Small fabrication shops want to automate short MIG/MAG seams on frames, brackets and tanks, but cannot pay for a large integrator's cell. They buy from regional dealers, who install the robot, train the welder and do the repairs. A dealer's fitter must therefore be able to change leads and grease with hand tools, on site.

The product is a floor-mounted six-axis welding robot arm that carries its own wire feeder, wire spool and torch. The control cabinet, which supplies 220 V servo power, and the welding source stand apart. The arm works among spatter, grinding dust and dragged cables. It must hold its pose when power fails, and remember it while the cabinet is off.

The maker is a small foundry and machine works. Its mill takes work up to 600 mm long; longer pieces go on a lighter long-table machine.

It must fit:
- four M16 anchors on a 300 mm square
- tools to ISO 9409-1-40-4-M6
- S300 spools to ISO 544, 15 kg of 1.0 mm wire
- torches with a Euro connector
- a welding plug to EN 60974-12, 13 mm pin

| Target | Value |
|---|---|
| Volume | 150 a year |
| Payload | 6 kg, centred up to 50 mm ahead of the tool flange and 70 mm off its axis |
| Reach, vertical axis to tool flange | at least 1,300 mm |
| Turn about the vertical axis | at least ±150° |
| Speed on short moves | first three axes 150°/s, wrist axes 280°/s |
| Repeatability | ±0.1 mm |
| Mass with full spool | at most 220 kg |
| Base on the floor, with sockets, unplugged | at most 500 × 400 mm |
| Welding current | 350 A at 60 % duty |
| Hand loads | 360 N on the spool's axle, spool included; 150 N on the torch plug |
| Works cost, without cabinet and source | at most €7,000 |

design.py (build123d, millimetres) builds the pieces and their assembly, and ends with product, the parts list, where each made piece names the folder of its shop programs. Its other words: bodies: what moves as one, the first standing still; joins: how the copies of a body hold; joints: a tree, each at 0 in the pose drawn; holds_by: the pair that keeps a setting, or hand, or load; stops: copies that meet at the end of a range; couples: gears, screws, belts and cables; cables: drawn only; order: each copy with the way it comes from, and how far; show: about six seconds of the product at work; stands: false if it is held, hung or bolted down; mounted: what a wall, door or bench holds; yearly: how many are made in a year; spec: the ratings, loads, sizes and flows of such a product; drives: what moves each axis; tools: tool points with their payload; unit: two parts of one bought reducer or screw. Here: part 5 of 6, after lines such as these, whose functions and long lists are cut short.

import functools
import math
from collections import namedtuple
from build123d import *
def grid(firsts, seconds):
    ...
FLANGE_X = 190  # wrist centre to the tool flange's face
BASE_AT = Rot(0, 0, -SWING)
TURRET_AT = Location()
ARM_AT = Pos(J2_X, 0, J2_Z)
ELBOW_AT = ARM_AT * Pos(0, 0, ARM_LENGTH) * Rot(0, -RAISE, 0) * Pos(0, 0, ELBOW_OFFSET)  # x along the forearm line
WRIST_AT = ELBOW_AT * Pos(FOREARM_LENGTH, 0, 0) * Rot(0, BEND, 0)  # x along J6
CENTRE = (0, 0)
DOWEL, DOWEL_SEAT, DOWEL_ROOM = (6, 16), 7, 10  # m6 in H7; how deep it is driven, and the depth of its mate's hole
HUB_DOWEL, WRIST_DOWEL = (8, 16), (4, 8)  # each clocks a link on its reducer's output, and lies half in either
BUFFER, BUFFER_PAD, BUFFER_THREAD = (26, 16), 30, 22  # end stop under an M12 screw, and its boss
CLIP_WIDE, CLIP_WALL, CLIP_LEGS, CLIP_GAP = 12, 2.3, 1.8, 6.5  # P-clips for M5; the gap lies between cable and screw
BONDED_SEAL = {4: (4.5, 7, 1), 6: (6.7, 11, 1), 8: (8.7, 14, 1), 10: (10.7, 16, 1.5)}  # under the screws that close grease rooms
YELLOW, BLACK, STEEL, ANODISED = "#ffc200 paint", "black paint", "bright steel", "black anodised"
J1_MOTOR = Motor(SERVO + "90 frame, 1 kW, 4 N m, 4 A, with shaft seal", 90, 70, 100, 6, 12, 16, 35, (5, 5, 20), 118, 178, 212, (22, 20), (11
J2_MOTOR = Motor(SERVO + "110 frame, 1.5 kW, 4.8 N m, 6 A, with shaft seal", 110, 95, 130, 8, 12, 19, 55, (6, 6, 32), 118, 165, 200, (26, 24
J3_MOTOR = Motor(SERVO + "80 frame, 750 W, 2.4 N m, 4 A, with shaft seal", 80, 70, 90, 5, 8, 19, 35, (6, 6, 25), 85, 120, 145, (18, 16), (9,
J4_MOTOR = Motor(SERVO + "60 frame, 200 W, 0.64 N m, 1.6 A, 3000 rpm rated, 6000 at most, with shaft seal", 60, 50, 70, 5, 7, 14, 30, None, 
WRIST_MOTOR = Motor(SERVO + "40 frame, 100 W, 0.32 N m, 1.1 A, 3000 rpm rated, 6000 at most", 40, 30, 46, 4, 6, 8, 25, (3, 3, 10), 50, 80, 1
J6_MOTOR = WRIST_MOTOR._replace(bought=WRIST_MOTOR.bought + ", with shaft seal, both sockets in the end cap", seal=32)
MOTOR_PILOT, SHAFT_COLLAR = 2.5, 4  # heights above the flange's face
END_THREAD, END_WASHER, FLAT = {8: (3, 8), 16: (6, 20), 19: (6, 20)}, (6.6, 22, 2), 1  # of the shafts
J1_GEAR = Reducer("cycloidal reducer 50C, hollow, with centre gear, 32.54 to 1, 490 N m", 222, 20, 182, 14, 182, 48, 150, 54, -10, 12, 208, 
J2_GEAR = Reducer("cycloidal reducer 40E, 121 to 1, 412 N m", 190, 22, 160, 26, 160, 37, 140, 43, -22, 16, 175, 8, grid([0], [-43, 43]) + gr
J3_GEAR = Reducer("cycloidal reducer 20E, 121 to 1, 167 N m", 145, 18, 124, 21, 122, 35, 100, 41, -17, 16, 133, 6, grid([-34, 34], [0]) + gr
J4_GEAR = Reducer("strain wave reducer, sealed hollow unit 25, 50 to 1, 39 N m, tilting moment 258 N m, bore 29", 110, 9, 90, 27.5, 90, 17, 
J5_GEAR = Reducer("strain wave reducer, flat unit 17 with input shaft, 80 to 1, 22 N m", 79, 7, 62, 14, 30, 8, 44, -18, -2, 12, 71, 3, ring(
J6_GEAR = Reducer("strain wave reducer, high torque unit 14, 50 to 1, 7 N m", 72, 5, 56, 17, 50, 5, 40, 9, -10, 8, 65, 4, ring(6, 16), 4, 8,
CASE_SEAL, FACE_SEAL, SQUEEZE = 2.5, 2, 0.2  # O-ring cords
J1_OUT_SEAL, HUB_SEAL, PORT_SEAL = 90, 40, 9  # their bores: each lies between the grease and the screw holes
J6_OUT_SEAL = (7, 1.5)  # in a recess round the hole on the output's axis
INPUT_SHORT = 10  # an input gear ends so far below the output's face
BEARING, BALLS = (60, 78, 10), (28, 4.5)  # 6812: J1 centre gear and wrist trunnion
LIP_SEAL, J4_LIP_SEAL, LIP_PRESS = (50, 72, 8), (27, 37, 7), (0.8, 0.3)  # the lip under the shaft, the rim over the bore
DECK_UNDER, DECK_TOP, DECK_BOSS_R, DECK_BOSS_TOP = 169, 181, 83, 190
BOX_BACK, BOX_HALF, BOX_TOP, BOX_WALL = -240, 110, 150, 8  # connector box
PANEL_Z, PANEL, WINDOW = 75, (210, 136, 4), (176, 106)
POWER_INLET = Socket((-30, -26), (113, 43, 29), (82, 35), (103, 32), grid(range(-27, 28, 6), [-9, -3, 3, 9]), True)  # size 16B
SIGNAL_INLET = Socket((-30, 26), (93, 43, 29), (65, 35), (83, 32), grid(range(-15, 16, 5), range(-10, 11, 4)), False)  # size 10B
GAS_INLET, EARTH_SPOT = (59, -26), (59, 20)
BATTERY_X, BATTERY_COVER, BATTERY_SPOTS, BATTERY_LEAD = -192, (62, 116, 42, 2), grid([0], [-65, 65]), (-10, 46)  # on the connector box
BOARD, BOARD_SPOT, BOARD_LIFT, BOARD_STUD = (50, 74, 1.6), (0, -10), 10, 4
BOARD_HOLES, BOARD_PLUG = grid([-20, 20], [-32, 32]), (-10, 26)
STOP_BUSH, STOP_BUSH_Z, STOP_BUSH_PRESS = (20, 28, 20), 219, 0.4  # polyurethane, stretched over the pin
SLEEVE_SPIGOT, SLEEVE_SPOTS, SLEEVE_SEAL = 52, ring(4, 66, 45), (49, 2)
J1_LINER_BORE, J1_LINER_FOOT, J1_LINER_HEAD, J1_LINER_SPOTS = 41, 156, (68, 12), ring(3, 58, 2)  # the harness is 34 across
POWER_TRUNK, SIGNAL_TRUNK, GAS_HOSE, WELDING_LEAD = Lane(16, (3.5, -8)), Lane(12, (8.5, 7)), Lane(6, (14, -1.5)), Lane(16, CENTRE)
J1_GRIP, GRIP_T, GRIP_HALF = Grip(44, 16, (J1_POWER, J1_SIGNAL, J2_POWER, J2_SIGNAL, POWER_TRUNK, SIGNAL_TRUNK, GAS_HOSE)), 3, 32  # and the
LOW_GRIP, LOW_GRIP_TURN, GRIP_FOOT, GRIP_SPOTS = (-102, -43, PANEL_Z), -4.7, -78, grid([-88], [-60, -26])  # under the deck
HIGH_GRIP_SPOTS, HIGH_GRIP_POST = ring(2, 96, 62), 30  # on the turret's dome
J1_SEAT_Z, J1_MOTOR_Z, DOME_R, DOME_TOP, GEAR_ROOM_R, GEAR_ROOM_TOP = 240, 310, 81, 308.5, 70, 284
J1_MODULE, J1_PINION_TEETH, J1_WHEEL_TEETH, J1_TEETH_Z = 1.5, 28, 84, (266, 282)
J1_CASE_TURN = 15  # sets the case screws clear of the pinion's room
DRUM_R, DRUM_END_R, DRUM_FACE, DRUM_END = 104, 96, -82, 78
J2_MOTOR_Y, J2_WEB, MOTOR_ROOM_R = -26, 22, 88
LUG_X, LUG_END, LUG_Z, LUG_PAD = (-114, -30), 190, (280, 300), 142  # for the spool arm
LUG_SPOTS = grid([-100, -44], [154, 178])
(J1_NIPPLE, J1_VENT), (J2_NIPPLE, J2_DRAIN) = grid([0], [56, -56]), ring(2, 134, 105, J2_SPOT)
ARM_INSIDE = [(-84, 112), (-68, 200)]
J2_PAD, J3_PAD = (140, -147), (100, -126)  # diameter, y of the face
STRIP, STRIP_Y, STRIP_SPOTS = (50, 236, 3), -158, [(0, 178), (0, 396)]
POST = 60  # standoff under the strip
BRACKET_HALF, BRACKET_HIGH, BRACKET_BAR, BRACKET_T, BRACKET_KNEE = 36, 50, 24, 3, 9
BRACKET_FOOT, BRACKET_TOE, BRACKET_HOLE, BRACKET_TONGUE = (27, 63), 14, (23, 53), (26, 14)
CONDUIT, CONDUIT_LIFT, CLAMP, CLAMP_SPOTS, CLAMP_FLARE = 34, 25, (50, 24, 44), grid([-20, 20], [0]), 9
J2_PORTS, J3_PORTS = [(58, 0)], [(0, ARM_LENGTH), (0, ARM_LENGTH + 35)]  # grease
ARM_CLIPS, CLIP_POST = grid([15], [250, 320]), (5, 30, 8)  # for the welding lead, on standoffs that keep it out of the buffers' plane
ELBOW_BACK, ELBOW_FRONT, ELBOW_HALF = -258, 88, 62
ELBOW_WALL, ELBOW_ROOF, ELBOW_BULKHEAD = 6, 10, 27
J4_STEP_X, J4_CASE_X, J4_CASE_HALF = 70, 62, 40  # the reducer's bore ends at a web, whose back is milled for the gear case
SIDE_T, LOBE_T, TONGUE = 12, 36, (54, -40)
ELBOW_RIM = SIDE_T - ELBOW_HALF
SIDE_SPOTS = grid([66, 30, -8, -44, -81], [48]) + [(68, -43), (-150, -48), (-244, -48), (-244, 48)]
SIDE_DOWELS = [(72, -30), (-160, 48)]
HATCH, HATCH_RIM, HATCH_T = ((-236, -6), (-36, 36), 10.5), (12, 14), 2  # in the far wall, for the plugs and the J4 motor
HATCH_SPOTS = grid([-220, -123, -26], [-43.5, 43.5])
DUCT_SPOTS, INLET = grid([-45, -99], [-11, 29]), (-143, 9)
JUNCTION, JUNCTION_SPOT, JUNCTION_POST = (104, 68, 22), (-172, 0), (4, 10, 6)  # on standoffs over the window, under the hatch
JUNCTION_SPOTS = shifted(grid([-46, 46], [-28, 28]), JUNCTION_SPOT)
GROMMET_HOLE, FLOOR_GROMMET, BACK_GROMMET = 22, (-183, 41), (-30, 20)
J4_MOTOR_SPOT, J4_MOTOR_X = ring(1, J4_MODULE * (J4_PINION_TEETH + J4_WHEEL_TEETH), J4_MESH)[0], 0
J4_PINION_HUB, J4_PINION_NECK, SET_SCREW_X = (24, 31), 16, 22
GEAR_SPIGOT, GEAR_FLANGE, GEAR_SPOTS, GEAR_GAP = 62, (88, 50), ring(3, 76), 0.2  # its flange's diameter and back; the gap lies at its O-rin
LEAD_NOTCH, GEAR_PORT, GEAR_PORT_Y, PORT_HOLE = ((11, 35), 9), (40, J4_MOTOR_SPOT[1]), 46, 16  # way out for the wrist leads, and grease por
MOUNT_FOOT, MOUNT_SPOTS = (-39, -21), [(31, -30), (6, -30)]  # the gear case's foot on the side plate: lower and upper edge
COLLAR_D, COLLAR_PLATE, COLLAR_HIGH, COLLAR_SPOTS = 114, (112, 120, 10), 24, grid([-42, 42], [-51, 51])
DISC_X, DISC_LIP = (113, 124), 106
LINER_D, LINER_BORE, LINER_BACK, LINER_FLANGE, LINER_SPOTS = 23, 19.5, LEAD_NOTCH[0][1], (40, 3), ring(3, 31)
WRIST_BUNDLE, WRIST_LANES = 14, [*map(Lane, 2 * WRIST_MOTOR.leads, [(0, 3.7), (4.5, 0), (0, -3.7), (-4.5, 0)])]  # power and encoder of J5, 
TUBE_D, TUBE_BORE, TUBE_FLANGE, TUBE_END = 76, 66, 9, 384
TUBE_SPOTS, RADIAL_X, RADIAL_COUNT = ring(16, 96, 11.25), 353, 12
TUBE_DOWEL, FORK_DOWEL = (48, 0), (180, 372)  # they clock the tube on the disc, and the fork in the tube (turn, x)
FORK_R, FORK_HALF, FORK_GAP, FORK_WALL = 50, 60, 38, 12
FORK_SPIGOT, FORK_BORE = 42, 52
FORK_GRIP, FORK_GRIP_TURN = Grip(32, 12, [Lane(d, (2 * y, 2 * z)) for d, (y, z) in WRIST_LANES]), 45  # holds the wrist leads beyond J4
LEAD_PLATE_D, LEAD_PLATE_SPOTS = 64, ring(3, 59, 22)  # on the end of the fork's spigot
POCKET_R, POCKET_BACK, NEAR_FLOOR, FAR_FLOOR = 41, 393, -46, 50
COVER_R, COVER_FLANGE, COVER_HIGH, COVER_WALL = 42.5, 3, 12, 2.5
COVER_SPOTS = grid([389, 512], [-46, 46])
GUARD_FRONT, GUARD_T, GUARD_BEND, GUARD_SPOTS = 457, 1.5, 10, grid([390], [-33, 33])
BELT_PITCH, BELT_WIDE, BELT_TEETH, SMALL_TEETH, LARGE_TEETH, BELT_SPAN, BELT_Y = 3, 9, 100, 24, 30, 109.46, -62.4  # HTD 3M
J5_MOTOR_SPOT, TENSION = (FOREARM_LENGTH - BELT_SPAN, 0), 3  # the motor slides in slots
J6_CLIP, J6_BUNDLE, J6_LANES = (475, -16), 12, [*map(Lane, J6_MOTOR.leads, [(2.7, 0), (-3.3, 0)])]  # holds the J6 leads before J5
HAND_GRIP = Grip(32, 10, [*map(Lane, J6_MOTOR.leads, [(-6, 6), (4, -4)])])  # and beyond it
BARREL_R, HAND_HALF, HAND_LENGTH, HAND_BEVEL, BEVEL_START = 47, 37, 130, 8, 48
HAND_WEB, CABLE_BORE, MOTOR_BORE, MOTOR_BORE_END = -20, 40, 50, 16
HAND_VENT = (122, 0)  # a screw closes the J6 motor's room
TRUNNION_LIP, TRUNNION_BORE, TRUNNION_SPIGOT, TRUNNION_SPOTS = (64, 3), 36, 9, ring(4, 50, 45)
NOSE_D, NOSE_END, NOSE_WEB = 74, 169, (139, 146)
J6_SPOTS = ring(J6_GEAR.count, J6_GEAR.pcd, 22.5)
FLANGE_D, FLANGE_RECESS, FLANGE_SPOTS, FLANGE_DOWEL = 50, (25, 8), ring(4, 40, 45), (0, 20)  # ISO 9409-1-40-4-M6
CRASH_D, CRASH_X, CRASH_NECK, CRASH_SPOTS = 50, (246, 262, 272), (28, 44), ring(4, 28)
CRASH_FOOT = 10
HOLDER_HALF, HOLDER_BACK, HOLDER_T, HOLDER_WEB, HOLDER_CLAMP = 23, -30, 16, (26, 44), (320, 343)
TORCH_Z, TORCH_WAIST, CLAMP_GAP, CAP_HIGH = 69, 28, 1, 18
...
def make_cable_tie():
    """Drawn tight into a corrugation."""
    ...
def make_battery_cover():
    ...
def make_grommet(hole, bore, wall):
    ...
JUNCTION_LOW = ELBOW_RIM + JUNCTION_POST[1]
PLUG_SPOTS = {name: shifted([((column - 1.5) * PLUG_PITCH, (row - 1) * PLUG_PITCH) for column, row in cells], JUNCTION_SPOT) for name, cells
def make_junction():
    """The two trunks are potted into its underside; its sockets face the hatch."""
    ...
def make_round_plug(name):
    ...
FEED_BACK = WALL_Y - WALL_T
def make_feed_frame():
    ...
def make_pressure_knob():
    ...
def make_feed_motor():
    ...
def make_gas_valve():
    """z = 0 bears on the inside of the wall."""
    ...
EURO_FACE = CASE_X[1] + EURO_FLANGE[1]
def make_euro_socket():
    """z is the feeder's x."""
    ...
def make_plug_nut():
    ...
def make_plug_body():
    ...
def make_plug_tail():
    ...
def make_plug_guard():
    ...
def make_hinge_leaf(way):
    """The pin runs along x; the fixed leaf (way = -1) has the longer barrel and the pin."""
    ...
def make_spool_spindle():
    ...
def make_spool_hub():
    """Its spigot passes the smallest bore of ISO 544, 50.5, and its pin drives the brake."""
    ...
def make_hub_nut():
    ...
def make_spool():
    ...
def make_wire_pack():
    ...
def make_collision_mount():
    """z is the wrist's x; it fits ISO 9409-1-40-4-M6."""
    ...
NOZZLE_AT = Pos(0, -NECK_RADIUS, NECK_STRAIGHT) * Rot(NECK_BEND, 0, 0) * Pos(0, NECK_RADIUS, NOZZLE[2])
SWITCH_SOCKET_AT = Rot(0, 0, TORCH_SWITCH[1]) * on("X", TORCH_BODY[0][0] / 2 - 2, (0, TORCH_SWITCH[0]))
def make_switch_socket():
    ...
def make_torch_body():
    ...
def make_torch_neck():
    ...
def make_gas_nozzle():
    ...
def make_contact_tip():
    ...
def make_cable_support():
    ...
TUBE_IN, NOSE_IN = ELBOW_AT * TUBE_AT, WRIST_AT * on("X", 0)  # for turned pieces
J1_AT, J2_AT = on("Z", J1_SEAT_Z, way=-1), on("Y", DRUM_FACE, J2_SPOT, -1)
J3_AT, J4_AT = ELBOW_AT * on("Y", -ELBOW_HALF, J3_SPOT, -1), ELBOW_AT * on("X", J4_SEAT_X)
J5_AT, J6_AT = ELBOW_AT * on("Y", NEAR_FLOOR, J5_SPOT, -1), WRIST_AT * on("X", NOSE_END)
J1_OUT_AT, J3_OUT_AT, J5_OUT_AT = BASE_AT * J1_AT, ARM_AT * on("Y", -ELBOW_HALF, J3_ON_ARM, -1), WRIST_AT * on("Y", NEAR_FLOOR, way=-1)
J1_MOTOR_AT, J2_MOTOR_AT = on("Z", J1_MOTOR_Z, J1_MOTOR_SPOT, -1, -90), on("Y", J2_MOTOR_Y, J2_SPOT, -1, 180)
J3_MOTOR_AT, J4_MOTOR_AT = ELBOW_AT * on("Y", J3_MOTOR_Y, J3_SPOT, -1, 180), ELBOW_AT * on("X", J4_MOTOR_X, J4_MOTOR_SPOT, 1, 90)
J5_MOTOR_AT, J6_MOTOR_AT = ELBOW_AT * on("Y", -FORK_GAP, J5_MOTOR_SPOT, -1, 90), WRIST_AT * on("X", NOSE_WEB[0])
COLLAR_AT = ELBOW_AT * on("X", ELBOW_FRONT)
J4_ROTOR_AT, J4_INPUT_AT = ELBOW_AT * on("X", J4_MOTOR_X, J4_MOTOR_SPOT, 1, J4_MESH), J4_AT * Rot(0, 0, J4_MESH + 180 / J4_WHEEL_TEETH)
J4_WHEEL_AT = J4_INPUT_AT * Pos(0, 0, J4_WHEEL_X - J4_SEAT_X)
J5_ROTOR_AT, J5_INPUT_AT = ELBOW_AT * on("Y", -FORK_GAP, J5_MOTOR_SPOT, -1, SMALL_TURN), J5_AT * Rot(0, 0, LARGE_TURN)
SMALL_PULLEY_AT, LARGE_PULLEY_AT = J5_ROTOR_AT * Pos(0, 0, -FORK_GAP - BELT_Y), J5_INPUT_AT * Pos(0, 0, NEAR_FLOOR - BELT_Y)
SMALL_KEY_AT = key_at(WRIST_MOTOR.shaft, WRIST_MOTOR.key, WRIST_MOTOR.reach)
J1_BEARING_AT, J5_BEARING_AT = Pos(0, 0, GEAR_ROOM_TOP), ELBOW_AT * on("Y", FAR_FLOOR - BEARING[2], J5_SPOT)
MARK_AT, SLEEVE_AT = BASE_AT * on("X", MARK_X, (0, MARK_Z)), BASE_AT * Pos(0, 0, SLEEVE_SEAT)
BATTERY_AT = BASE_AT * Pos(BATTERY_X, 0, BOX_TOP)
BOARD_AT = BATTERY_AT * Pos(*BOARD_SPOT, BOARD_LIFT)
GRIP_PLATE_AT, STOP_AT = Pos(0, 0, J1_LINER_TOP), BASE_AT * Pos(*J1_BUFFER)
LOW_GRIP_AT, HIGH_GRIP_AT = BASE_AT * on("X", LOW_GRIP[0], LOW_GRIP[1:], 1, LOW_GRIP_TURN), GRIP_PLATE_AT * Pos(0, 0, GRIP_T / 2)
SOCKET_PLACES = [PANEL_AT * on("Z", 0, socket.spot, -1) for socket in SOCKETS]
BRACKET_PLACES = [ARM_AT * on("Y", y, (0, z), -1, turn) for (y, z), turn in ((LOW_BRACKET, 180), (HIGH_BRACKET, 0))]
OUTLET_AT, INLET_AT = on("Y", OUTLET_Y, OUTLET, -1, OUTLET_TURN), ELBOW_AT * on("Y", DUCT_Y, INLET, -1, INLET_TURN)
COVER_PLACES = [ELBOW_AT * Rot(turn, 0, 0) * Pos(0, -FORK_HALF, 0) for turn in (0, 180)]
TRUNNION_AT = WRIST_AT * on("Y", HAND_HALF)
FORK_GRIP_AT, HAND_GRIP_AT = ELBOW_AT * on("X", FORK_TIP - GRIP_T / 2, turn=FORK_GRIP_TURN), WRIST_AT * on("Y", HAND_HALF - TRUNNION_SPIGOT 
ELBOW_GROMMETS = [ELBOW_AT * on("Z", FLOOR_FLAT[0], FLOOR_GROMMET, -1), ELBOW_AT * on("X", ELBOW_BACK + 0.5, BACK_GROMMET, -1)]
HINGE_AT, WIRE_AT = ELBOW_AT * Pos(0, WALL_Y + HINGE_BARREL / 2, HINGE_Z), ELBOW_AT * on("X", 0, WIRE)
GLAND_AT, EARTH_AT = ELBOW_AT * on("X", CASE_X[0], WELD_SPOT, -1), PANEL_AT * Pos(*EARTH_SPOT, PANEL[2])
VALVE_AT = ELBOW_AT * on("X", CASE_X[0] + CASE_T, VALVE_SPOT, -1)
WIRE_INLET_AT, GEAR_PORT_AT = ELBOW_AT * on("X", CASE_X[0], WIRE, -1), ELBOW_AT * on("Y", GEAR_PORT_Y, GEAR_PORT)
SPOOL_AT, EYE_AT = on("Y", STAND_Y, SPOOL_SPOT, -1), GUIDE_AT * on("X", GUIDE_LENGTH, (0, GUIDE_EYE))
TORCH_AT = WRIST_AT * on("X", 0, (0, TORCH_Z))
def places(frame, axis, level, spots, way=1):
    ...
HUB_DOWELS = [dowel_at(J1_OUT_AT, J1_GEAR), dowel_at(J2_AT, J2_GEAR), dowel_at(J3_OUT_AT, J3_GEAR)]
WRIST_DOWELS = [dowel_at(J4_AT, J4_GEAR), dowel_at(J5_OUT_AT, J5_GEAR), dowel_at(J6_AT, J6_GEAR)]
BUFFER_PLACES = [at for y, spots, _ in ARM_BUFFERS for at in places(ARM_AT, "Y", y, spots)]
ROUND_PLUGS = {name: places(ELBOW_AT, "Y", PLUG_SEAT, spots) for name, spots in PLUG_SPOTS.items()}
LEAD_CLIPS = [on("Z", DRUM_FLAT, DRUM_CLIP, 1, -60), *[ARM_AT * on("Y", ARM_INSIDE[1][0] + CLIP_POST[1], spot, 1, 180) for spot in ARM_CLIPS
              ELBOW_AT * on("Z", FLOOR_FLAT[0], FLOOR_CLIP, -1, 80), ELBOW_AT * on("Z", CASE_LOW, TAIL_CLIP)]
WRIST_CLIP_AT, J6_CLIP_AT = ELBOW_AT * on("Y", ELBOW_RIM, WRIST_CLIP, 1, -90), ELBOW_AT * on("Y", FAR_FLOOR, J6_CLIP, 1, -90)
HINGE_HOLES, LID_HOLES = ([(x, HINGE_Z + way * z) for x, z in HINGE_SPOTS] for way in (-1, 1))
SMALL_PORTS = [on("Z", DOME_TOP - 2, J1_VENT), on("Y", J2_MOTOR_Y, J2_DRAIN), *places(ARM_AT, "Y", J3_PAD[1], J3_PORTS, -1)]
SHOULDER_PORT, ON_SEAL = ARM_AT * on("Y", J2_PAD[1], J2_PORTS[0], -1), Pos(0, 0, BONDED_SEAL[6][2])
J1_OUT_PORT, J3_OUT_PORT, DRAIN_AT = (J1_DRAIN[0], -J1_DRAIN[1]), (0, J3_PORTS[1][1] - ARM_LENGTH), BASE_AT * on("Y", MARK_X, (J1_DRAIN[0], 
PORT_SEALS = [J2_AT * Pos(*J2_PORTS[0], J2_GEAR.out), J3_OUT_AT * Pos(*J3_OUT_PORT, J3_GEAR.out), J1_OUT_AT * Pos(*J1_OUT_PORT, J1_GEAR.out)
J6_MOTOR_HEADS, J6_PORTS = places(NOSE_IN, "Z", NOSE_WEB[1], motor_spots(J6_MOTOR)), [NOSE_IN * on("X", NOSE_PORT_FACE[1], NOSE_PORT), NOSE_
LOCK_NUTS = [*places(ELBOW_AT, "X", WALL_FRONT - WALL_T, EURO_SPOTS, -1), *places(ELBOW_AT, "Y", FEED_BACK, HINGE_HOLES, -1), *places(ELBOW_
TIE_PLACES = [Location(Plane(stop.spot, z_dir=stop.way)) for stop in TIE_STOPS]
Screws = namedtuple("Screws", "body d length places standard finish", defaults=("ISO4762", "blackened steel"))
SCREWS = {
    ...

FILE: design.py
    "Panel screw": Screws("base", 5, 10, places(PANEL_AT, "Z", 0, PANEL_CUTS[0].spots, -1)),
    "Socket screw": Screws("base", 4, 10, places(PANEL_AT, "Z", -5, SOCKET_SPOTS, -1)),
    "Earth screw": Screws("base", 6, 12, places(PANEL_AT, "Z", 0, [EARTH_SPOT], -1), finish="zinc steel"),
    "Board screw": Screws("base", 3, 6, places(BOARD_AT, "Z", BOARD[2], BOARD_HOLES), "ISO7380", "zinc steel"),
    "Battery cover screw": Screws("base", 4, 10, places(BATTERY_AT, "Z", BATTERY_COVER[3] + 1, BATTERY_SPOTS), "ISO7380", "zinc steel"),
    "Harness bracket screw": Screws("base", 6, 12, places(BASE_AT, "Z", DECK_UNDER - GRIP_T, GRIP_SPOTS, -1)),
    "J1 buffer screw": Screws("base", 8, 25, places(STOP_AT, "Z", STOP_HEAD_Z, [CENTRE], -1)),
    "J1 drain screw": Screws("base", 10, 12, places(DRAIN_AT, "Z", BONDED_SEAL[10][2], [CENTRE])),
    "J1 output screw": Screws("base", 10, 35, places(BASE_AT, "Z", J1_HEAD_Z, J1_GEAR.out_spots, -1)),
    "J1 case screw": Screws("turret", 8, 35, places(J1_AT, "Z", J1_GEAR.flange, case_spots(J1_GEAR, turn=J1_CASE_TURN))),
    "J1 motor screw": Screws("turret", 6, 25, places(J1_MOTOR_AT, "Z", -J1_MOTOR.flange, motor_spots(J1_MOTOR), -1)),
    "J1 pinion screw": Screws("J1 rotor", 6, 25, places(J1_MOTOR_AT, "Z", SHAFT_COLLAR + J1_PINION_LENGTH + END_WASHER[2], [CENTRE])),
    "J2 case screw": Screws("turret", 8, 40, places(J2_AT, "Z", J2_GEAR.flange, case_spots(J2_GEAR))),
    "J2 motor screw": Screws("turret", 8, 25, places(J2_MOTOR_AT, "Z", -J2_MOTOR.flange, motor_spots(J2_MOTOR), -1)),
    "Turret grease screw": Screws("turret", 6, 12, [at * ON_SEAL for at in SMALL_PORTS[:2]]),
    "Harness plate screw": Screws("turret", 6, 12, places(GRIP_PLATE_AT, "Z", GRIP_T, HIGH_GRIP_SPOTS)),
    "Harness liner screw": Screws("turret", 3, 16, places(TURRET_AT, "Z", J1_LINER_NECK, J1_LINER_SPOTS, -1)),
    "Turret clip screw": Screws("turret", 5, 8, [LEAD_CLIPS[0] * Pos(0, 0, CLIP_LEGS)]),
    "J2 input screw": Screws("J2 rotor", 6, 50, places(J2_AT, "Z", J2_GEAR.out - INPUT_SHORT, [CENTRE])),
    "Shoulder hub screw": Screws("lower arm", 14, 45, places(ARM_AT, "Y", J2_PAD[1], J2_GEAR.out_spots, -1), finish=YELLOW),
    "Shoulder vent screw": Screws("lower arm", 8, 12, [SHOULDER_PORT * ON_SEAL], finish=YELLOW),
    "Elbow hub screw": Screws("lower arm", 10, 40, places(ARM_AT, "Y", J3_PAD[1], J3_HUB_SPOTS, -1), finish=YELLOW),
    "Elbow grease screw": Screws("lower arm", 6, 12, [at * ON_SEAL for at in SMALL_PORTS[2:]], finish=YELLOW),
    "Strip screw": Screws("lower arm", 6, 10, places(ARM_AT, "Y", STRIP_Y - STRIP[2], STRIP_SPOTS, -1), "ISO7380", "zinc steel"),
    "Arm buffer screw": Screws("lower arm", 12, 35, [at * Pos(0, 0, BUFFER[1]) for at in BUFFER_PLACES]),
    "Arm clip screw": Screws("lower arm", 5, 10, [at * Pos(0, 0, CLIP_LEGS) for at in LEAD_CLIPS[1:3]]),
    "Bracket screw": Screws("lower arm", 6, 12, [at for frame in BRACKET_PLACES for at in places(frame, "Z", BRACKET_T, grid([-BRACKET_HOLE[0], BRACKET_HOLE[0]], [BRACKET_HOLE[1]]))]),
    "Clamp screw": Screws("lower arm", 4, 10, [at for frame in BRACKET_PLACES for at in places(frame, "Z", BRACKET_HIGH, CLAMP_SPOTS)], "ISO7380"),
    "J3 case screw": Screws("elbow", 6, 30, places(J3_AT, "Z", J3_GEAR.flange, case_spots(J3_GEAR))),
    "J3 motor screw": Screws("elbow", 5, 16, places(J3_MOTOR_AT, "Z", -J3_MOTOR.flange, motor_spots(J3_MOTOR), -1)),
    "J3 input screw": Screws("J3 rotor", 6, 45, places(J3_AT, "Z", J3_GEAR.out - INPUT_SHORT, [CENTRE])),
    "J4 motor screw": Screws("elbow", 5, 16, places(J4_MOTOR_AT, "Z", -J4_MOTOR.flange, motor_spots(J4_MOTOR), -1)),
    "J4 set screw": Screws("J4 rotor", 4, 6, [J4_ROTOR_AT * on(axis, J4_MOTOR.shaft / 2 - FLAT + 6, (0, SET_SCREW_X - J4_MOTOR_X)) for axis in "XY"], "ISO4026"),
    "Mount screw": Screws("elbow", 6, 16, places(ELBOW_AT, "Y", 5 - ELBOW_HALF, MOUNT_SPOTS, -1), finish=YELLOW),
    "Gear case screw": Screws("elbow", 4, 12, places(ELBOW_AT, "X", J4_STEP_X - 4, GEAR_SPOTS)),
    "J4 grease screw": Screws("elbow", 6, 8, [GEAR_PORT_AT * ON_SEAL]),
    "Elbow clip screw": Screws("elbow", 5, 8, [at * Pos(0, 0, CLIP_LEGS) for at in (WRIST_CLIP_AT, *LEAD_CLIPS[3:])]),
    "Junction screw": Screws("elbow", 4, 10, places(ELBOW_AT, "Y", JUNCTION_LOW + 4, JUNCTION_SPOTS)),
    "Side plate screw": Screws("elbow", 6, 20, places(ELBOW_AT, "Y", 5 - ELBOW_HALF, SIDE_SPOTS, -1), finish=YELLOW),
    "Hatch screw": Screws("elbow", 4, 8, places(ELBOW_AT, "Y", ELBOW_HALF + HATCH_T, HATCH_SPOTS), "ISO7380", YELLOW),
    "Conduit box screw": Screws("elbow", 4, 40, places(ELBOW_AT, "Y", DUCT_Y + 4, DUCT_SPOTS, -1), finish=YELLOW),
    "J4 wheel screw": Screws("J4 input", 3, 20, places(J4_WHEEL_AT, "Z", J4_WHEEL_Z[0], J4_WHEEL_HOLES[0].spots, -1)),
    "J4 case screw": Screws("elbow", 4, 18, places(J4_AT, "Z", J4_GEAR.flange, case_spots(J4_GEAR))),

    "Collar screw": Screws("elbow", 5, 14, places(COLLAR_AT, "Z", COLLAR_PLATE[2] - 5, COLLAR_SPOTS), finish=YELLOW),
    "J4 output screw": Screws("forearm", 4, 16, places(TUBE_IN, "Z", DISC_FACE, J4_GEAR.out_spots)),
    "Liner screw": Screws("forearm", 3, 8, places(TUBE_IN, "Z", LINER_FACE, LINER_SPOTS), "ISO7380"),
    "Tube flange screw": Screws("forearm", 5, 16, places(TUBE_IN, "Z", TUBE_FACE, TUBE_SPOTS), finish=YELLOW),
    "Lead plate screw": Screws("forearm", 3, 8, places(TUBE_IN, "Z", FORK_TIP - GRIP_T, LEAD_PLATE_SPOTS, -1), "ISO7380"),
    "Fork clip screw": Screws("forearm", 5, 8, [J6_CLIP_AT * Pos(0, 0, CLIP_LEGS)]),
    "Fork screw": Screws("forearm", 4, 12, [ELBOW_AT * radial(turn, TUBE_D / 2) for turn in RADIAL_TURNS], "ISO7380", YELLOW),
    "J5 case screw": Screws("forearm", 3, 14, places(J5_AT, "Z", J5_GEAR.flange, case_spots(J5_GEAR))),
    "J5 motor screw": Screws("forearm", 4, 14, places(J5_MOTOR_AT, "Z", -FORK_GAP - NEAR_FLOOR, motor_spots(WRIST_MOTOR))),
    "Small pulley set screw": Screws("J5 rotor", 4, 4, [SMALL_PULLEY_AT * on("X", key_floor(WRIST_MOTOR.shaft, WRIST_MOTOR.key) + WRIST_MOTOR.key[1] + 4, pulley_thread(SMALL_R, True).spots[0])], "ISO4026"),
    "Large pulley set screw": Screws("J5 input", 4, 6, [LARGE_PULLEY_AT * on("X", key_floor(J5_GEAR.bore, WRIST_MOTOR.key) + WRIST_MOTOR.key[1] + 6)], "ISO4026"),
    "Cover screw": Screws("forearm", 3, 8, [at for frame in COVER_PLACES for at in places(frame, "Y", -COVER_FLANGE, COVER_SPOTS, -1)], "ISO7380", YELLOW),
    "Guard screw": Screws("forearm", 3, 6, [at for way in (1, -1) for at in places(ELBOW_AT, "Z", way * (FORK_R + GUARD_T), GUARD_SPOTS, way)], "ISO7380"),
    "J5 output screw": Screws("wrist", 4, 16, places(WRIST_AT, "Y", HAND_WEB, J5_GEAR.out_spots)),
    "Trunnion screw": Screws("wrist", 4, 20, places(TRUNNION_AT, "Z", TRUNNION_END - 4, TRUNNION_SPOTS)),
    "Wrist vent screw": Screws("wrist", 4, 8, places(WRIST_AT, "Z", HAND_HALF, [HAND_VENT]), "ISO7380", YELLOW),
    "J6 motor screw": Screws("wrist", 4, 14, [at * ON_SEAL for at in J6_MOTOR_HEADS]),
    "J6 grease screw": Screws("wrist", 4, 8, [J6_PORTS[0] * ON_SEAL], "ISO7380", YELLOW),
    "J6 vent screw": Screws("tool", 4, 6, [J6_PORTS[1] * ON_SEAL], "ISO7380"),
    "J6 case screw": Screws("wrist", 4, 55, places(J6_AT, "Z", J6_GEAR.flange, J6_SPOTS)),
    "J6 input screw": Screws("J6 rotor", 3, 10, places(J6_AT, "Z", J6_GEAR.out - INPUT_SHORT, [CENTRE])),
    "Flange screw": Screws("tool", 4, 10, places(NOSE_IN, "Z", FLANGE_FLOOR, J6_GEAR.out_spots)),
    "Tool screw": Screws("tool", 6, 20, places(NOSE_IN, "Z", FLANGE_X + CRASH_FOOT, FLANGE_SPOTS)),
    "Holder screw": Screws("tool", 5, 20, places(NOSE_IN, "Z", HOLDER_X + HOLDER_T - 5, CRASH_SPOTS), finish="zinc steel"),
    "Torch cap screw": Screws("tool", 4, 16, places(WRIST_AT, "Z", TORCH_Z + 7, CAP_SPOTS), finish="zinc steel"),
    "Feeder tail screw": Screws("elbow", 6, 20, places(ELBOW_AT, "Z", CASE_LOW, TAIL_SPOTS)),
    "Feeder case screw": Screws("elbow", 6, 20, places(ELBOW_AT, "Z", WALL_LOW, [spot for spot in FEEDER_SPOTS if spot not in WALL_SPOTS])),
    "Partition screw": Screws("elbow", 6, 25, places(ELBOW_AT, "Z", WALL_LOW + WALL_T, WALL_SPOTS)),
    "Feed unit screw": Screws("elbow", 5, 10, places(ELBOW_AT, "Y", WALL_Y, FEED_SPOTS)),
    "Hinge screw": Screws("elbow", 4, 14, places(ELBOW_AT, "Y", WALL_Y + HINGE_LEAF[1], HINGE_HOLES), "ISO10642"),
    "Lid screw": Screws("lid", 4, 14, places(ELBOW_AT, "Y", WALL_Y + HINGE_LEAF[1], LID_HOLES), "ISO10642"),
    "Euro socket screw": Screws("elbow", 4, 25, places(ELBOW_AT, "X", EURO_FACE, EURO_SPOTS), finish="zinc steel"),
    "Roll guard screw": Screws("elbow", 4, 8, places(ELBOW_AT, "Y", ROLL_GUARD_Y, [ROLL_GUARD_SPOT], -1), "ISO7380"),
    "Spool arm screw": Screws("turret", 10, 30, places(TURRET_AT, "Z", LUG_Z[1] + STAND_T, LUG_SPOTS)),
    "Terminal bracket screw": Screws("turret", 6, 16, places(TURRET_AT, "Z", STAND_LOW + WELD_BRACKET[1], WELD_BRACKET_SPOTS)),
    "Spindle screw": Screws("turret", 12, 40, places(GUIDE_AT, "Z", 0, [CENTRE], -1)),
    "Guide screw": Screws("turret", 6, 16, places(GUIDE_AT, "Z", 0, [(GUIDE_SCREW, 0)], -1)),
}


def screwed(name):
    screws = SCREWS[name]
    return [at * make_screw(screws.standard, screws.d, screws.length) for at in screws.places]


if __name__ == "__main__":
    outer_ring, inner_ring, balls = make_bearing_ring(BEARING[1]), make_bearing_ring(BEARING[0]), make_bearing_balls()
    assembly = Compound(children=[
        BASE_AT * make_base(),  # Base-1
        MARK_AT * make_zero_mark(),  # Zero mark-1
        STOP_AT * make_stop_pin(),  # J1 stop pin-1
        STOP_AT * Pos(0, 0, STOP_BUSH_Z) * make_washer(*STOP_BUSH),  # J1 stop bush-1
        DRAIN_AT * make_washer(*BONDED_SEAL[10]),  # Drain seal-1
        SLEEVE_AT * make_cable_sleeve(),  # Cable sleeve-1
        SLEEVE_AT * Pos(0, 0, sum(SLEEVE_GROOVE) / 2) * make_o_ring(*SLEEVE_SEAL),  # Sleeve O-ring-1
        BASE_AT * make_harness_bracket(),  # Harness bracket-1
        GRIP_PLATE_AT * make_harness_plate(),  # Harness plate-1
        TURRET_AT * make_harness_liner(),  # Harness liner-1
        *[at * make_standoff(6, HIGH_GRIP_POST, 10) for at in places(TURRET_AT, "Z", POST_FOOT, HIGH_GRIP_SPOTS)],  # Harness standoff
        *[at * make_harness_clamp(J1_GRIP) for at in (LOW_GRIP_AT, HIGH_GRIP_AT)],  # Harness clamp
        *[at * make_buffer() for at in BUFFER_PLACES],  # Buffer
        *[at * make_dowel(*HUB_DOWEL) for at in HUB_DOWELS],  # Hub dowel
        *[at * make_dowel(*WRIST_DOWEL) for at in WRIST_DOWELS],  # Wrist dowel
        *[at * make_standoff(*CLIP_POST) for at in places(ARM_AT, "Y", ARM_INSIDE[1][0], ARM_CLIPS)],  # Clip standoff
        *[at * make_p_clip(WELDING_LEAD.d) for at in LEAD_CLIPS],  # Welding lead clip
        WRIST_CLIP_AT * make_p_clip(WRIST_BUNDLE),  # Wrist lead clip-1
        J6_CLIP_AT * make_p_clip(J6_BUNDLE),  # J6 lead clip-1
        PANEL_AT * make_connector_panel(),  # Connector panel-1
        SOCKET_PLACES[0] * make_socket(POWER_INLET),  # Harness socket-1
        SOCKET_PLACES[1] * make_socket(SIGNAL_INLET),  # Encoder socket-1
        PANEL_AT * on("Z", 0, GAS_INLET, -1) * make_feed_through(*UNION),  # Hose union-1
        PANEL_AT * Pos(*GAS_INLET, PANEL[2]) * make_nut(UNION.d, 16, 5),  # Union nut-1
        EARTH_AT * make_ring_terminal(),  # Earth terminal-1
        EARTH_AT * Pos(0, 0, TERMINAL_T) * make_nut(6, 10, 5.2),  # Earth nut-1
        *[at * make_standoff(3, BOARD_LIFT, BOARD_STUD) for at in places(BOARD_AT, "Z", -BOARD_LIFT, BOARD_HOLES)],  # Board standoff
        BOARD_AT * make_battery_board(),  # Battery board-1
        BATTERY_AT * make_battery_cover(),  # Battery cover-1
        BATTERY_AT * Pos(*BATTERY_LEAD) * make_grommet(12, 8, BOX_WALL),  # Battery grommet-1
        TURRET_AT * make_turret(),  # Turret-1
        J1_AT * Rot(0, 0, J1_CASE_TURN) * make_reducer_case(J1_GEAR),  # J1 reducer case-1
        J1_OUT_AT * make_reducer_output(J1_GEAR, J1_OUT_SEAL, [J1_OUT_PORT]),  # J1 reducer output-1
        J1_AT * Rot(0, 0, 180 / J1_WHEEL_TEETH) * make_centre_gear(),  # J1 centre gear-1
        J1_AT * case_seal(J1_GEAR)[1] * make_o_ring(case_seal(J1_GEAR)[0], CASE_SEAL),  # J1 case O-ring-1
        J1_OUT_AT * Pos(0, 0, J1_GEAR.out) * FACE_SEAL_AT * make_o_ring(J1_OUT_SEAL, FACE_SEAL),  # J1 output O-ring-1
        *[at * outer_ring for at in (J1_BEARING_AT, J5_BEARING_AT)],  # Bearing outer ring
        *[at * inner_ring for at in (J1_BEARING_AT, J5_BEARING_AT)],  # Bearing inner ring
        *[at * balls for at in (J1_BEARING_AT, J5_BEARING_AT)],  # Bearing balls
        on("Z", SEAL_Z[1], way=-1) * make_lip_seal(*LIP_SEAL),  # Lip seal-1
        *[at * make_grease_nipple() for at in (on("Z", DOME_TOP - 2, J1_NIPPLE), on("Y", J2_MOTOR_Y, J2_NIPPLE))],  # Grease nipple
        *[at * make_washer(*BONDED_SEAL[6]) for at in (*SMALL_PORTS, GEAR_PORT_AT)],  # Small port seal
        SHOULDER_PORT * make_washer(*BONDED_SEAL[8]),  # Shoulder port seal-1
        J1_MOTOR_AT * make_stator(J1_MOTOR),  # J1 stator-1
        J1_MOTOR_AT * make_rotor(J1_MOTOR),  # J1 rotor-1
        J1_MOTOR_AT * make_brake(J1_MOTOR),  # J1 brake-1
        J1_MOTOR_AT * make_encoder(J1_MOTOR),  # J1 encoder-1
        J1_MOTOR_AT * key_at(J1_MOTOR.shaft, J1_MOTOR.key, J1_MOTOR.reach) * make_key(J1_MOTOR.key),  # J1 key-1
        J1_MOTOR_AT * Pos(0, 0, SHAFT_COLLAR) * make_j1_pinion(),  # J1 pinion-1
        J1_MOTOR_AT * Pos(0, 0, SHAFT_COLLAR + J1_PINION_LENGTH) * make_washer(*END_WASHER),  # J1 pinion washer-1
        *[at * FACE_SEAL_AT * make_o_ring(J1_MOTOR.seal, FACE_SEAL) for at in (J1_MOTOR_AT, J3_MOTOR_AT)],  # Motor O-ring
        J2_AT * make_reducer_case(J2_GEAR),  # J2 reducer case-1
        J2_AT * make_reducer_output(J2_GEAR, HUB_SEAL, J2_PORTS),  # J2 reducer output-1
        J2_AT * Rot(0, 0, 180) * make_input_gear(J2_GEAR, J2_MOTOR, J2_MOTOR_Y - DRUM_FACE),  # J2 input gear-1
        J2_AT * case_seal(J2_GEAR)[1] * make_o_ring(case_seal(J2_GEAR)[0], CASE_SEAL),  # J2 case O-ring-1
        *[at * FACE_SEAL_AT * make_o_ring(HUB_SEAL, FACE_SEAL) for at in (J2_AT * Pos(0, 0, J2_GEAR.out), J3_OUT_AT * Pos(0, 0, J3_GEAR.out))],  # Hub O-ring
        *[at * FACE_SEAL_AT * make_o_ring(PORT_SEAL, FACE_SEAL) for at in PORT_SEALS],  # Port O-ring
        J2_MOTOR_AT * make_stator(J2_MOTOR),  # J2 stator-1
        J2_MOTOR_AT * make_rotor(J2_MOTOR),  # J2 rotor-1
        J2_MOTOR_AT * make_brake(J2_MOTOR),  # J2 brake-1
        J2_MOTOR_AT * make_encoder(J2_MOTOR),  # J2 encoder-1
        J2_MOTOR_AT * key_at(J2_MOTOR.shaft, J2_MOTOR.key, J2_MOTOR.reach) * make_key(J2_MOTOR.key),  # J2 key-1
        J2_MOTOR_AT * FACE_SEAL_AT * make_o_ring(J2_MOTOR.seal, FACE_SEAL),  # J2 motor O-ring-1
        *[at * make_conduit_fitting() for at in (OUTLET_AT, INLET_AT)],  # Straight conduit fitting
        ARM_AT * make_lower_arm(),  # Lower arm-1
        *[at * make_standoff(6, POST, 10) for at in places(ARM_AT, "Y", POST_Y, STRIP_SPOTS, -1)],  # Strip standoff
        ARM_AT * on("Y", STRIP_Y, (0, STRIP_Z), -1) * make_cable_strip(),  # Cable strip-1
        *[at * make_conduit_bracket() for at in BRACKET_PLACES],  # Conduit bracket
        *[at * make_conduit_clamp() for at in BRACKET_PLACES],  # Conduit clamp
        *[at * make_cable_tie() for at in TIE_PLACES],  # Cable tie
        ELBOW_AT * make_side_plate(),  # Side plate-1
        ELBOW_AT * make_elbow_housing(),  # Elbow housing-1
        *[at * make_dowel(*DOWEL) for at in places(ELBOW_AT, "Y", ELBOW_RIM - DOWEL_SEAT, SIDE_DOWELS)],  # Elbow dowel
        ELBOW_AT * on("Y", ELBOW_HALF + HATCH_T, way=-1) * make_elbow_hatch(),  # Elbow hatch-1
        ELBOW_AT * make_conduit_box(),  # Conduit box-1
        *[at * make_standoff(*JUNCTION_POST) for at in places(ELBOW_AT, "Y", ELBOW_RIM, JUNCTION_SPOTS)],  # Junction standoff
        ELBOW_AT * make_junction(),  # Junction block-1
        *[at * make_round_plug("Motor plug") for at in ROUND_PLUGS["Motor plug"]],  # Motor plug
        *[at * make_round_plug("Encoder plug") for at in ROUND_PLUGS["Encoder plug"]],  # Encoder plug
        *[at * make_round_plug("Feeder plug") for at in ROUND_PLUGS["Feeder plug"]],  # Feeder plug
        *[at * make_round_plug("Switch plug") for at in ROUND_PLUGS["Switch plug"]],  # Switch plug
        *[at * make_grommet(GROMMET_HOLE, 16, ELBOW_WALL) for at in ELBOW_GROMMETS],  # Elbow grommet
        J3_AT * make_reducer_case(J3_GEAR),  # J3 reducer case-1
        J3_OUT_AT * make_reducer_output(J3_GEAR, HUB_SEAL, [J3_OUT_PORT]),  # J3 reducer output-1
        J3_AT * Rot(0, 0, 180) * make_input_gear(J3_GEAR, J3_MOTOR, LOBE_T),  # J3 input gear-1
        J3_AT * case_seal(J3_GEAR)[1] * make_o_ring(case_seal(J3_GEAR)[0], CASE_SEAL),  # J3 case O-ring-1
        J3_MOTOR_AT * make_stator(J3_MOTOR),  # J3 stator-1
        J3_MOTOR_AT * make_rotor(J3_MOTOR),  # J3 rotor-1
        J3_MOTOR_AT * make_brake(J3_MOTOR),  # J3 brake-1
        J3_MOTOR_AT * make_encoder(J3_MOTOR),  # J3 encoder-1
        J3_MOTOR_AT * key_at(J3_MOTOR.shaft, J3_MOTOR.key, J3_MOTOR.reach) * make_key(J3_MOTOR.key),  # J3 key-1
        ELBOW_AT * make_j4_gear_case(),  # J4 gear case-1
        ELBOW_AT * on("X", J4_SEAL_X) * make_lip_seal(*J4_LIP_SEAL),  # J4 lip seal-1
        *[at * FACE_SEAL_AT * make_o_ring(J4_MOTOR.seal, FACE_SEAL) for at in (J4_MOTOR_AT, J4_AT * Pos(0, 0, -J4_GEAR.spigot))],  # J4 O-ring
        ELBOW_AT * on("Y", ELBOW_HALF, GEAR_PORT) * make_grommet(PORT_HOLE, 0, ELBOW_WALL),  # Port plug-1
        J4_MOTOR_AT * make_stator(J4_MOTOR),  # J4 stator-1
        J4_ROTOR_AT * make_rotor(J4_MOTOR),  # J4 rotor-1
        J4_MOTOR_AT * make_brake(J4_MOTOR),  # J4 brake-1
        J4_MOTOR_AT * make_encoder(J4_MOTOR),  # J4 encoder-1
        J4_ROTOR_AT * Pos(0, 0, SHAFT_COLLAR) * make_j4_pinion(),  # J4 pinion-1
        J4_WHEEL_AT * make_j4_wheel(),  # J4 wheel-1
        J4_AT * make_reducer_case(J4_GEAR),  # J4 reducer case-1
        J4_AT * make_reducer_output(J4_GEAR),  # J4 reducer output-1
        J4_INPUT_AT * make_j4_input_shaft(),  # J4 input shaft-1
        COLLAR_AT * make_forearm_collar(),  # Forearm collar-1
        TUBE_IN * make_j4_output_disc(),  # J4 output disc-1
        TUBE_IN * make_cable_liner(),  # Cable liner-1
        TUBE_IN * make_forearm_tube(),  # Forearm tube-1
        TUBE_IN * Pos(*TUBE_DOWEL, DISC_X[1] - WRIST_DOWEL[1] / 2) * make_dowel(*WRIST_DOWEL),  # Tube dowel-1
        ELBOW_AT * make_wrist_fork(),  # Wrist fork-1
        ELBOW_AT * on_fork_dowel(FORK_BORE / 2) * make_dowel(*DOWEL),  # Fork dowel-1
        TUBE_IN * Pos(0, 0, FORK_TIP - GRIP_T) * make_lead_plate(),  # Lead plate-1
        FORK_GRIP_AT * make_harness_clamp(FORK_GRIP),  # Wrist lead clamp-1
        HAND_GRIP_AT * make_harness_clamp(HAND_GRIP),  # J6 lead clamp-1
        *[at * make_wrist_cover() for at in COVER_PLACES],  # Wrist cover

        ELBOW_AT * make_motor_guard(),  # Motor guard-1
        J5_MOTOR_AT * make_stator(WRIST_MOTOR),  # J5 stator-1
        J5_ROTOR_AT * make_rotor(WRIST_MOTOR),  # J5 rotor-1
        J5_MOTOR_AT * make_brake(WRIST_MOTOR),  # J5 brake-1
        J5_MOTOR_AT * make_encoder(WRIST_MOTOR),  # J5 encoder-1
        J6_MOTOR_AT * make_stator(J6_MOTOR),  # J6 stator-1
        J6_MOTOR_AT * make_rotor(J6_MOTOR),  # J6 rotor-1
        J6_MOTOR_AT * make_brake(J6_MOTOR),  # J6 brake-1
        J6_MOTOR_AT * make_encoder(J6_MOTOR),  # J6 encoder-1
        *[at * make_key(WRIST_MOTOR.key) for at in (J5_ROTOR_AT * SMALL_KEY_AT, J6_MOTOR_AT * SMALL_KEY_AT, J5_INPUT_AT * key_at(J5_GEAR.bore, WRIST_MOTOR.key, J5_SHAFT_END + 2))],  # Wrist key
        SMALL_PULLEY_AT * make_pulley(SMALL_TEETH, SMALL_R, True),  # Small pulley-1
        LARGE_PULLEY_AT * make_pulley(LARGE_TEETH, LARGE_R, False),  # Large pulley-1
        ELBOW_AT * on("Y", BELT_Y, J5_MOTOR_SPOT, -1) * make_belt(),  # J5 belt-1
        J5_AT * make_reducer_case(J5_GEAR),  # J5 reducer case-1
        J5_OUT_AT * make_reducer_output(J5_GEAR),  # J5 reducer output-1
        J5_INPUT_AT * make_j5_input_shaft(),  # J5 input shaft-1
        WRIST_AT * make_wrist_body(),  # Wrist body-1
        TRUNNION_AT * make_trunnion(),  # Trunnion-1
        NOSE_IN * make_wrist_nose(),  # Wrist nose-1
        J6_AT * Rot(0, 0, 180 / J6_GEAR.count) * make_reducer_case(J6_GEAR),  # J6 reducer case-1
        J6_AT * make_reducer_output(J6_GEAR, ports=[CENTRE]),  # J6 reducer output-1
        J6_AT * make_input_gear(J6_GEAR, J6_MOTOR, NOSE_END - NOSE_WEB[0]),  # J6 wave generator-1
        J6_AT * case_seal(J6_GEAR)[1] * make_o_ring(case_seal(J6_GEAR)[0], CASE_SEAL),  # J6 case O-ring-1
        J6_MOTOR_AT * FACE_SEAL_AT * make_o_ring(J6_MOTOR.seal, FACE_SEAL),  # J6 motor O-ring-1
        J6_AT * Pos(0, 0, J6_GEAR.out + (SQUEEZE - 0.5) * J6_OUT_SEAL[1]) * make_o_ring(*J6_OUT_SEAL),  # J6 output O-ring-1
        *[at * make_washer(*BONDED_SEAL[4]) for at in J6_MOTOR_HEADS + J6_PORTS],  # J6 screw seal
        NOSE_IN * make_tool_flange(),  # Tool flange-1
        NOSE_IN * Pos(*FLANGE_DOWEL, FLANGE_X - DOWEL[1] / 2) * make_dowel(*DOWEL),  # Flange dowel-1
        NOSE_IN * make_collision_mount(),  # Collision mount-1
        WRIST_AT * make_torch_holder(),  # Torch holder-1
        WRIST_AT * make_torch_cap(),  # Torch cap-1
        WRIST_AT * on("Z", HOLDER_BED - TORCH_PIN_SEAT, TORCH_PIN) * make_dowel(*WRIST_DOWEL),  # Torch pin-1
        TORCH_AT * make_torch_body(),  # Torch body-1
        TORCH_AT * SWITCH_SOCKET_AT * make_switch_socket(),  # Torch switch socket-1
        TORCH_AT * make_torch_neck(),  # Torch neck-1
        TORCH_AT * NOZZLE_AT * make_gas_nozzle(),  # Gas nozzle-1
        TORCH_AT * NOZZLE_AT * make_contact_tip(),  # Contact tip-1
        TORCH_AT * make_cable_support(),  # Torch cable support-1
        *[at * make_washer(6.4, 14, FEEDER_LIFT) for at in places(ELBOW_AT, "Z", ELBOW_HALF, FEEDER_SPOTS + TAIL_SPOTS)],  # Feeder spacer
        ELBOW_AT * Pos(0, 0, ELBOW_HALF + FEEDER_LIFT) * make_feeder_foot(),  # Feeder foot-1
        ELBOW_AT * make_feeder_case(),  # Feeder case-1
        ELBOW_AT * make_feeder_partition(),  # Feeder partition-1
        ELBOW_AT * make_roll_guard(),  # Roll guard-1
        ELBOW_AT * on("Y", CASE_Y[0] + CASE_T, ROLL_GUARD_SPOT) * make_clinch_nut(),  # Roll guard nut-1
        ELBOW_AT * on("Y", WALL_Y, (0, HINGE_Z), -1) * make_feeder_lid(),  # Feeder lid-1
        HINGE_AT * make_hinge_leaf(-1),  # Hinge fixed leaf-1
        HINGE_AT * make_hinge_leaf(1),  # Hinge moving leaf-1
        ELBOW_AT * make_feed_frame(),  # Feed unit frame-1
        ELBOW_AT * Pos(KNOB_X[0], KNOB_Y) * make_pressure_knob(),  # Inlet pressure knob-1
        ELBOW_AT * Pos(KNOB_X[1], KNOB_Y) * make_pressure_knob(),  # Outlet pressure knob-1
        ELBOW_AT * on("Y", FEED_BACK, FEED_MOTOR_SPOT) * make_feed_motor(),  # Feed motor-1
        VALVE_AT * make_gas_valve(),  # Gas valve-1
        VALVE_AT * Pos(0, 0, CASE_T) * make_nut(10, 16, 5),  # Valve nut-1
        *[at * make_grommet(12, 8, CASE_T) for at in places(ELBOW_AT, "X", CASE_X[0], LEAD_SPOTS, -1)],  # Feeder grommet
        WIRE_INLET_AT * make_feed_through(*EYE),  # Wire inlet-1
        WIRE_INLET_AT * on("Z", -CASE_T, way=-1) * make_nut(EYE.d, 16, 5),  # Wire inlet nut-1
        GLAND_AT * make_feed_through(*GLAND),  # Welding lead gland-1
        GLAND_AT * on("Z", -CASE_T, way=-1, turn=30) * make_nut(*GLAND_NUT),  # Gland nut-1
        *[at * make_grommet(12, 8, WALL_T) for at in places(ELBOW_AT, "Y", WALL_Y, [HOSE_SPOT, SWITCH_SPOT])],  # Partition grommet
        WIRE_AT * make_euro_socket(),  # Euro socket-1
        *[at * make_lock_nut() for at in LOCK_NUTS],  # Lock nut
        WIRE_AT * make_plug_nut(),  # Torch plug nut-1
        WIRE_AT * make_plug_body(),  # Torch plug body-1
        WIRE_AT * make_plug_tail(),  # Torch plug tail-1
        WIRE_AT * make_plug_guard(),  # Torch plug guard-1
        Pos(0, 0, LUG_Z[1]) * make_spool_arm_foot(),  # Spool arm foot-1
        STAND_AT * make_spool_arm(),  # Spool arm-1
        HEAD_AT * make_spool_arm_head(),  # Spool arm head-1
        STAND_AT * Pos(0, 0, STAND_LENGTH) * make_tube_plug(),  # Spool arm plug-1
        TURRET_AT * make_terminal_bracket(),  # Terminal bracket-1
        WELD_AT * make_welding_terminal(),  # Welding terminal-1
        WELD_AT * on("Z", -WELD_BRACKET[1], way=-1) * make_nut(*TERMINAL_NUT),  # Terminal nut-1
        GUIDE_AT * make_wire_guide(),  # Wire guide-1
        EYE_AT * make_feed_through(*EYE),  # Wire eye-1
        SPOOL_AT * make_spool_spindle(),  # Spool spindle-1
        SPOOL_AT * make_spool_hub(),  # Spool hub-1
        SPOOL_AT * make_hub_nut(),  # Spool nut-1
        SPOOL_AT * make_spool(),  # Spool-1
        SPOOL_AT * make_wire_pack(),  # Welding wire-1
        *screwed("Zero mark screw"),  # Zero mark screw
        *screwed("Sleeve screw"),  # Sleeve screw
        *screwed("Panel screw"),  # Panel screw
        *screwed("Socket screw"),  # Socket screw
        *screwed("Earth screw"),  # Earth screw
        *screwed("Board screw"),  # Board screw
        *screwed("Battery cover screw"),  # Battery cover screw
        *screwed("Harness bracket screw"),  # Harness bracket screw
        *screwed("J1 buffer screw"),  # J1 buffer screw
        *screwed("J1 drain screw"),  # J1 drain screw
        *screwed("J1 output screw"),  # J1 output screw
        *screwed("J1 case screw"),  # J1 case screw
        *screwed("J1 motor screw"),  # J1 motor screw
        *screwed("J1 pinion screw"),  # J1 pinion screw
        *screwed("J2 case screw"),  # J2 case screw
        *screwed("J2 motor screw"),  # J2 motor screw
        *screwed("Turret grease screw"),  # Turret grease screw
        *screwed("Harness plate screw"),  # Harness plate screw
        *screwed("Harness liner screw"),  # Harness liner screw
        *screwed("Turret clip screw"),  # Turret clip screw
        *screwed("J2 input screw"),  # J2 input screw
        *screwed("Shoulder hub screw"),  # Shoulder hub screw
        *screwed("Shoulder vent screw"),  # Shoulder vent screw
        *screwed("Elbow hub screw"),  # Elbow hub screw
        *screwed("Elbow grease screw"),  # Elbow grease screw
        *screwed("Strip screw"),  # Strip screw
        *screwed("Arm buffer screw"),  # Arm buffer screw
        *screwed("Arm clip screw"),  # Arm clip screw
        *screwed("Bracket screw"),  # Bracket screw
        *screwed("Clamp screw"),  # Clamp screw
        *screwed("J3 case screw"),  # J3 case screw
        *screwed("J3 motor screw"),  # J3 motor screw
        *screwed("J3 input screw"),  # J3 input screw
        *screwed("J4 motor screw"),  # J4 motor screw
        *screwed("J4 set screw"),  # J4 set screw
        *screwed("Mount screw"),  # Mount screw
        *screwed("Gear case screw"),  # Gear case screw
        *screwed("J4 grease screw"),  # J4 grease screw
        *screwed("Elbow clip screw"),  # Elbow clip screw
        *screwed("Junction screw"),  # Junction screw
        *screwed("Side plate screw"),  # Side plate screw
        *screwed("Hatch screw"),  # Hatch screw
        *screwed("Conduit box screw"),  # Conduit box screw
        *screwed("J4 wheel screw"),  # J4 wheel screw
        *screwed("J4 case screw"),  # J4 case screw
        *screwed("Collar screw"),  # Collar screw
        *screwed("J4 output screw"),  # J4 output screw
        *screwed("Liner screw"),  # Liner screw
        *screwed("Tube flange screw"),  # Tube flange screw
        *screwed("Lead plate screw"),  # Lead plate screw
        *screwed("Fork clip screw"),  # Fork clip screw
        *screwed("Fork screw"),  # Fork screw
        *screwed("J5 case screw"),  # J5 case screw
        *screwed("J5 motor screw"),  # J5 motor screw
        *screwed("Small pulley set screw"),  # Small pulley set screw
        *screwed("Large pulley set screw"),  # Large pulley set screw
        *screwed("Cover screw"),  # Cover screw
        *screwed("Guard screw"),  # Guard screw
        *screwed("J5 output screw"),  # J5 output screw
        *screwed("Trunnion screw"),  # Trunnion screw
        *screwed("Wrist vent screw"),  # Wrist vent screw
        *screwed("J6 motor screw"),  # J6 motor screw
        *screwed("J6 grease screw"),  # J6 grease screw
        *screwed("J6 vent screw"),  # J6 vent screw
        *screwed("J6 case screw"),  # J6 case screw
        *screwed("J6 input screw"),  # J6 input screw
        *screwed("Flange screw"),  # Flange screw
        *screwed("Tool screw"),  # Tool screw
        *screwed("Holder screw"),  # Holder screw
        *screwed("Torch cap screw"),  # Torch cap screw
        *screwed("Feeder tail screw"),  # Feeder tail screw
        *screwed("Feeder case screw"),  # Feeder case screw
        *screwed("Partition screw"),  # Partition screw
        *screwed("Feed unit screw"),  # Feed unit screw
        *screwed("Hinge screw"),  # Hinge screw
        *screwed("Lid screw"),  # Lid screw
        *screwed("Euro socket screw"),  # Euro socket screw
        *screwed("Roll guard screw"),  # Roll guard screw
        *screwed("Spool arm screw"),  # Spool arm screw
        *screwed("Terminal bracket screw"),  # Terminal bracket screw
        *screwed("Spindle screw"),  # Spindle screw
        *screwed("Guide screw"),  # Guide screw
    ])


# ================================================================ product
def heading(frame, axis="Z", way=1):
    return list((frame * Pos(point(axis, way))).position - frame.position)


UP, DOWN, NEAR, FAR = [0, 0, 1], [0, 0, -1], [0, -1, 0], [0, 1, 0]
AHEAD, BEHIND, ABOVE, TOOL = heading(ELBOW_AT, "X"), heading(ELBOW_AT, "X", -1), heading(ELBOW_AT), heading(WRIST_AT, "X")
BELOW, OUTSIDE, INSIDE = heading(ELBOW_AT, way=-1), heading(PANEL_AT, way=-1), heading(PANEL_AT)


def copies(name, count=1):
    return [f"{name}-{k + 1}" for k in range(len(SCREWS[name].places) if name in SCREWS else count)]


def motor(name):
    return [f"{name} {part}-1" for part in ("stator", "rotor", "brake", "encoder")]


def still(name):
    return [copy for copy in motor(name) if "rotor" not in copy]


def bearing(k):
    return [f"Bearing {part}-{k}" for part in ("outer ring", "balls", "inner ring")]


def put(what, way=None, travel=80):
    step = {"put": [what] if isinstance(what, str) else what}
    return step | {"from": way, "travel": travel} if way else step


def swung_in(copy, *moves):
    """The moves lie in the elbow's frame."""
    return {"put": [copy], "path": [list((ELBOW_AT * Pos(move)).position - ELBOW_AT.position) for move in moves]}


def drive_in(name):
    """One step for the screws that point the same way."""
    steps, screws = {}, SCREWS[name]
    for copy, at in zip(copies(name), screws.places):
        steps.setdefault(tuple(round(v, 5) for v in heading(at)), []).append(copy)
    return [put(some, list(way), screws.length + 2) for way, some in steps.items()]


def group(name, way, travel, *steps):
    return [{"group": name, "steps": list(steps)}, put("@" + name, way, travel)]


def made(folder, material, finish):
    return {"folder": folder, "material": material, "finish": finish}


def bought(name, material, finish, grams, *tapped_holes, **more):
    listed = [thread for holes in tapped_holes for thread in (threads(holes) if isinstance(holes, Holes) else holes)]
    return {"bought": name, "material": material, "finish": finish, "grams": grams} | ({"threads": listed} if listed else {}) | more


def motor_pieces(name, unit):
    return {f"{name} stator": bought(unit.bought, "aluminium and electrical steel", BLACK, 0.52 * unit.grams, flange_holes(unit)),
            f"{name} rotor": bought(unit.bought, "steel", STEEL, 0.24 * unit.grams, *end_thread(unit)),
            f"{name} brake": bought(unit.bought, "steel", BLACK, 0.19 * unit.grams),
            f"{name} encoder": bought(unit.bought, "aluminium", BLACK, 0.05 * unit.grams)}


def reducer_pieces(name, unit, third, *input_threads):
    return {f"{name} reducer case": bought(unit.bought, "alloy steel", "blackened steel", unit.grams[0]),
            f"{name} reducer output": bought(unit.bought, "bearing steel", STEEL, unit.grams[1], output_threads(unit)),
            f"{name} {third}": bought(unit.bought, "alloy steel", STEEL, unit.grams[2], *input_threads)}


def key_piece(key):
    return bought("parallel key DIN6885 A {} x {} x {}, steel C45".format(*key), "steel C45", STEEL, round(math.prod(key) * 0.0074, 1))


def o_ring(bore, cord):
    return {"bought": f"ORING {bore:g}x{cord:g}"}


def hinge(name, base, moves, frame, axis, span=None):
    return {"name": name, "type": "hinge", "on": base, "moves": moves, "at": list(frame.position), "axis": axis} | ({"range": span} if span else {})


def male(holes):
    return threads(holes, male=True)


def stem_thread(d, length, *_):
    return male(tapped(d, "Z", 0, -length, [CENTRE]))


def fine(listed):
    return [thread | {"pitch": 1} for thread in listed]


def nut_thread(d, _, high):
    return tapped(d, "Z", 0, high, [CENTRE])


AL, MILD, PLATE, SHEET = "aluminium 6061-T6", "mild steel S235", "structural steel S355", "steel DC01"
THIN_BEARING = "thin section bearing 60 x 78 x 10, radial, 11.4 kN"
FEED_UNIT, TORCH = "insulated MIG feed unit with gear motor 24 V 80 W, 2 to 20 m/min", "robot MIG torch 350 A, air cooled, with cable support"
TORCH_PLUG, TORQUE_HINGE = "Euro torch plug 350 A with bend guard", "friction hinge 40 wide, 1.2 N m, countersunk for M4"
SPOOL_HUB, WIRE_SPOOL = "spool hub with friction brake and nut, for S300", "welding wire 1.0 on spool S300, 15 kg"
TORCH_PARTS = ["Torch body-1", "Torch switch socket-1", "Torch neck-1", "Gas nozzle-1", "Contact tip-1", "Torch cable support-1"]
PLUGS = [copy for name, spots in PLUG_SPOTS.items() for copy in copies(name, len(spots))]

BODIES = {
    "base": ["Base-1"],
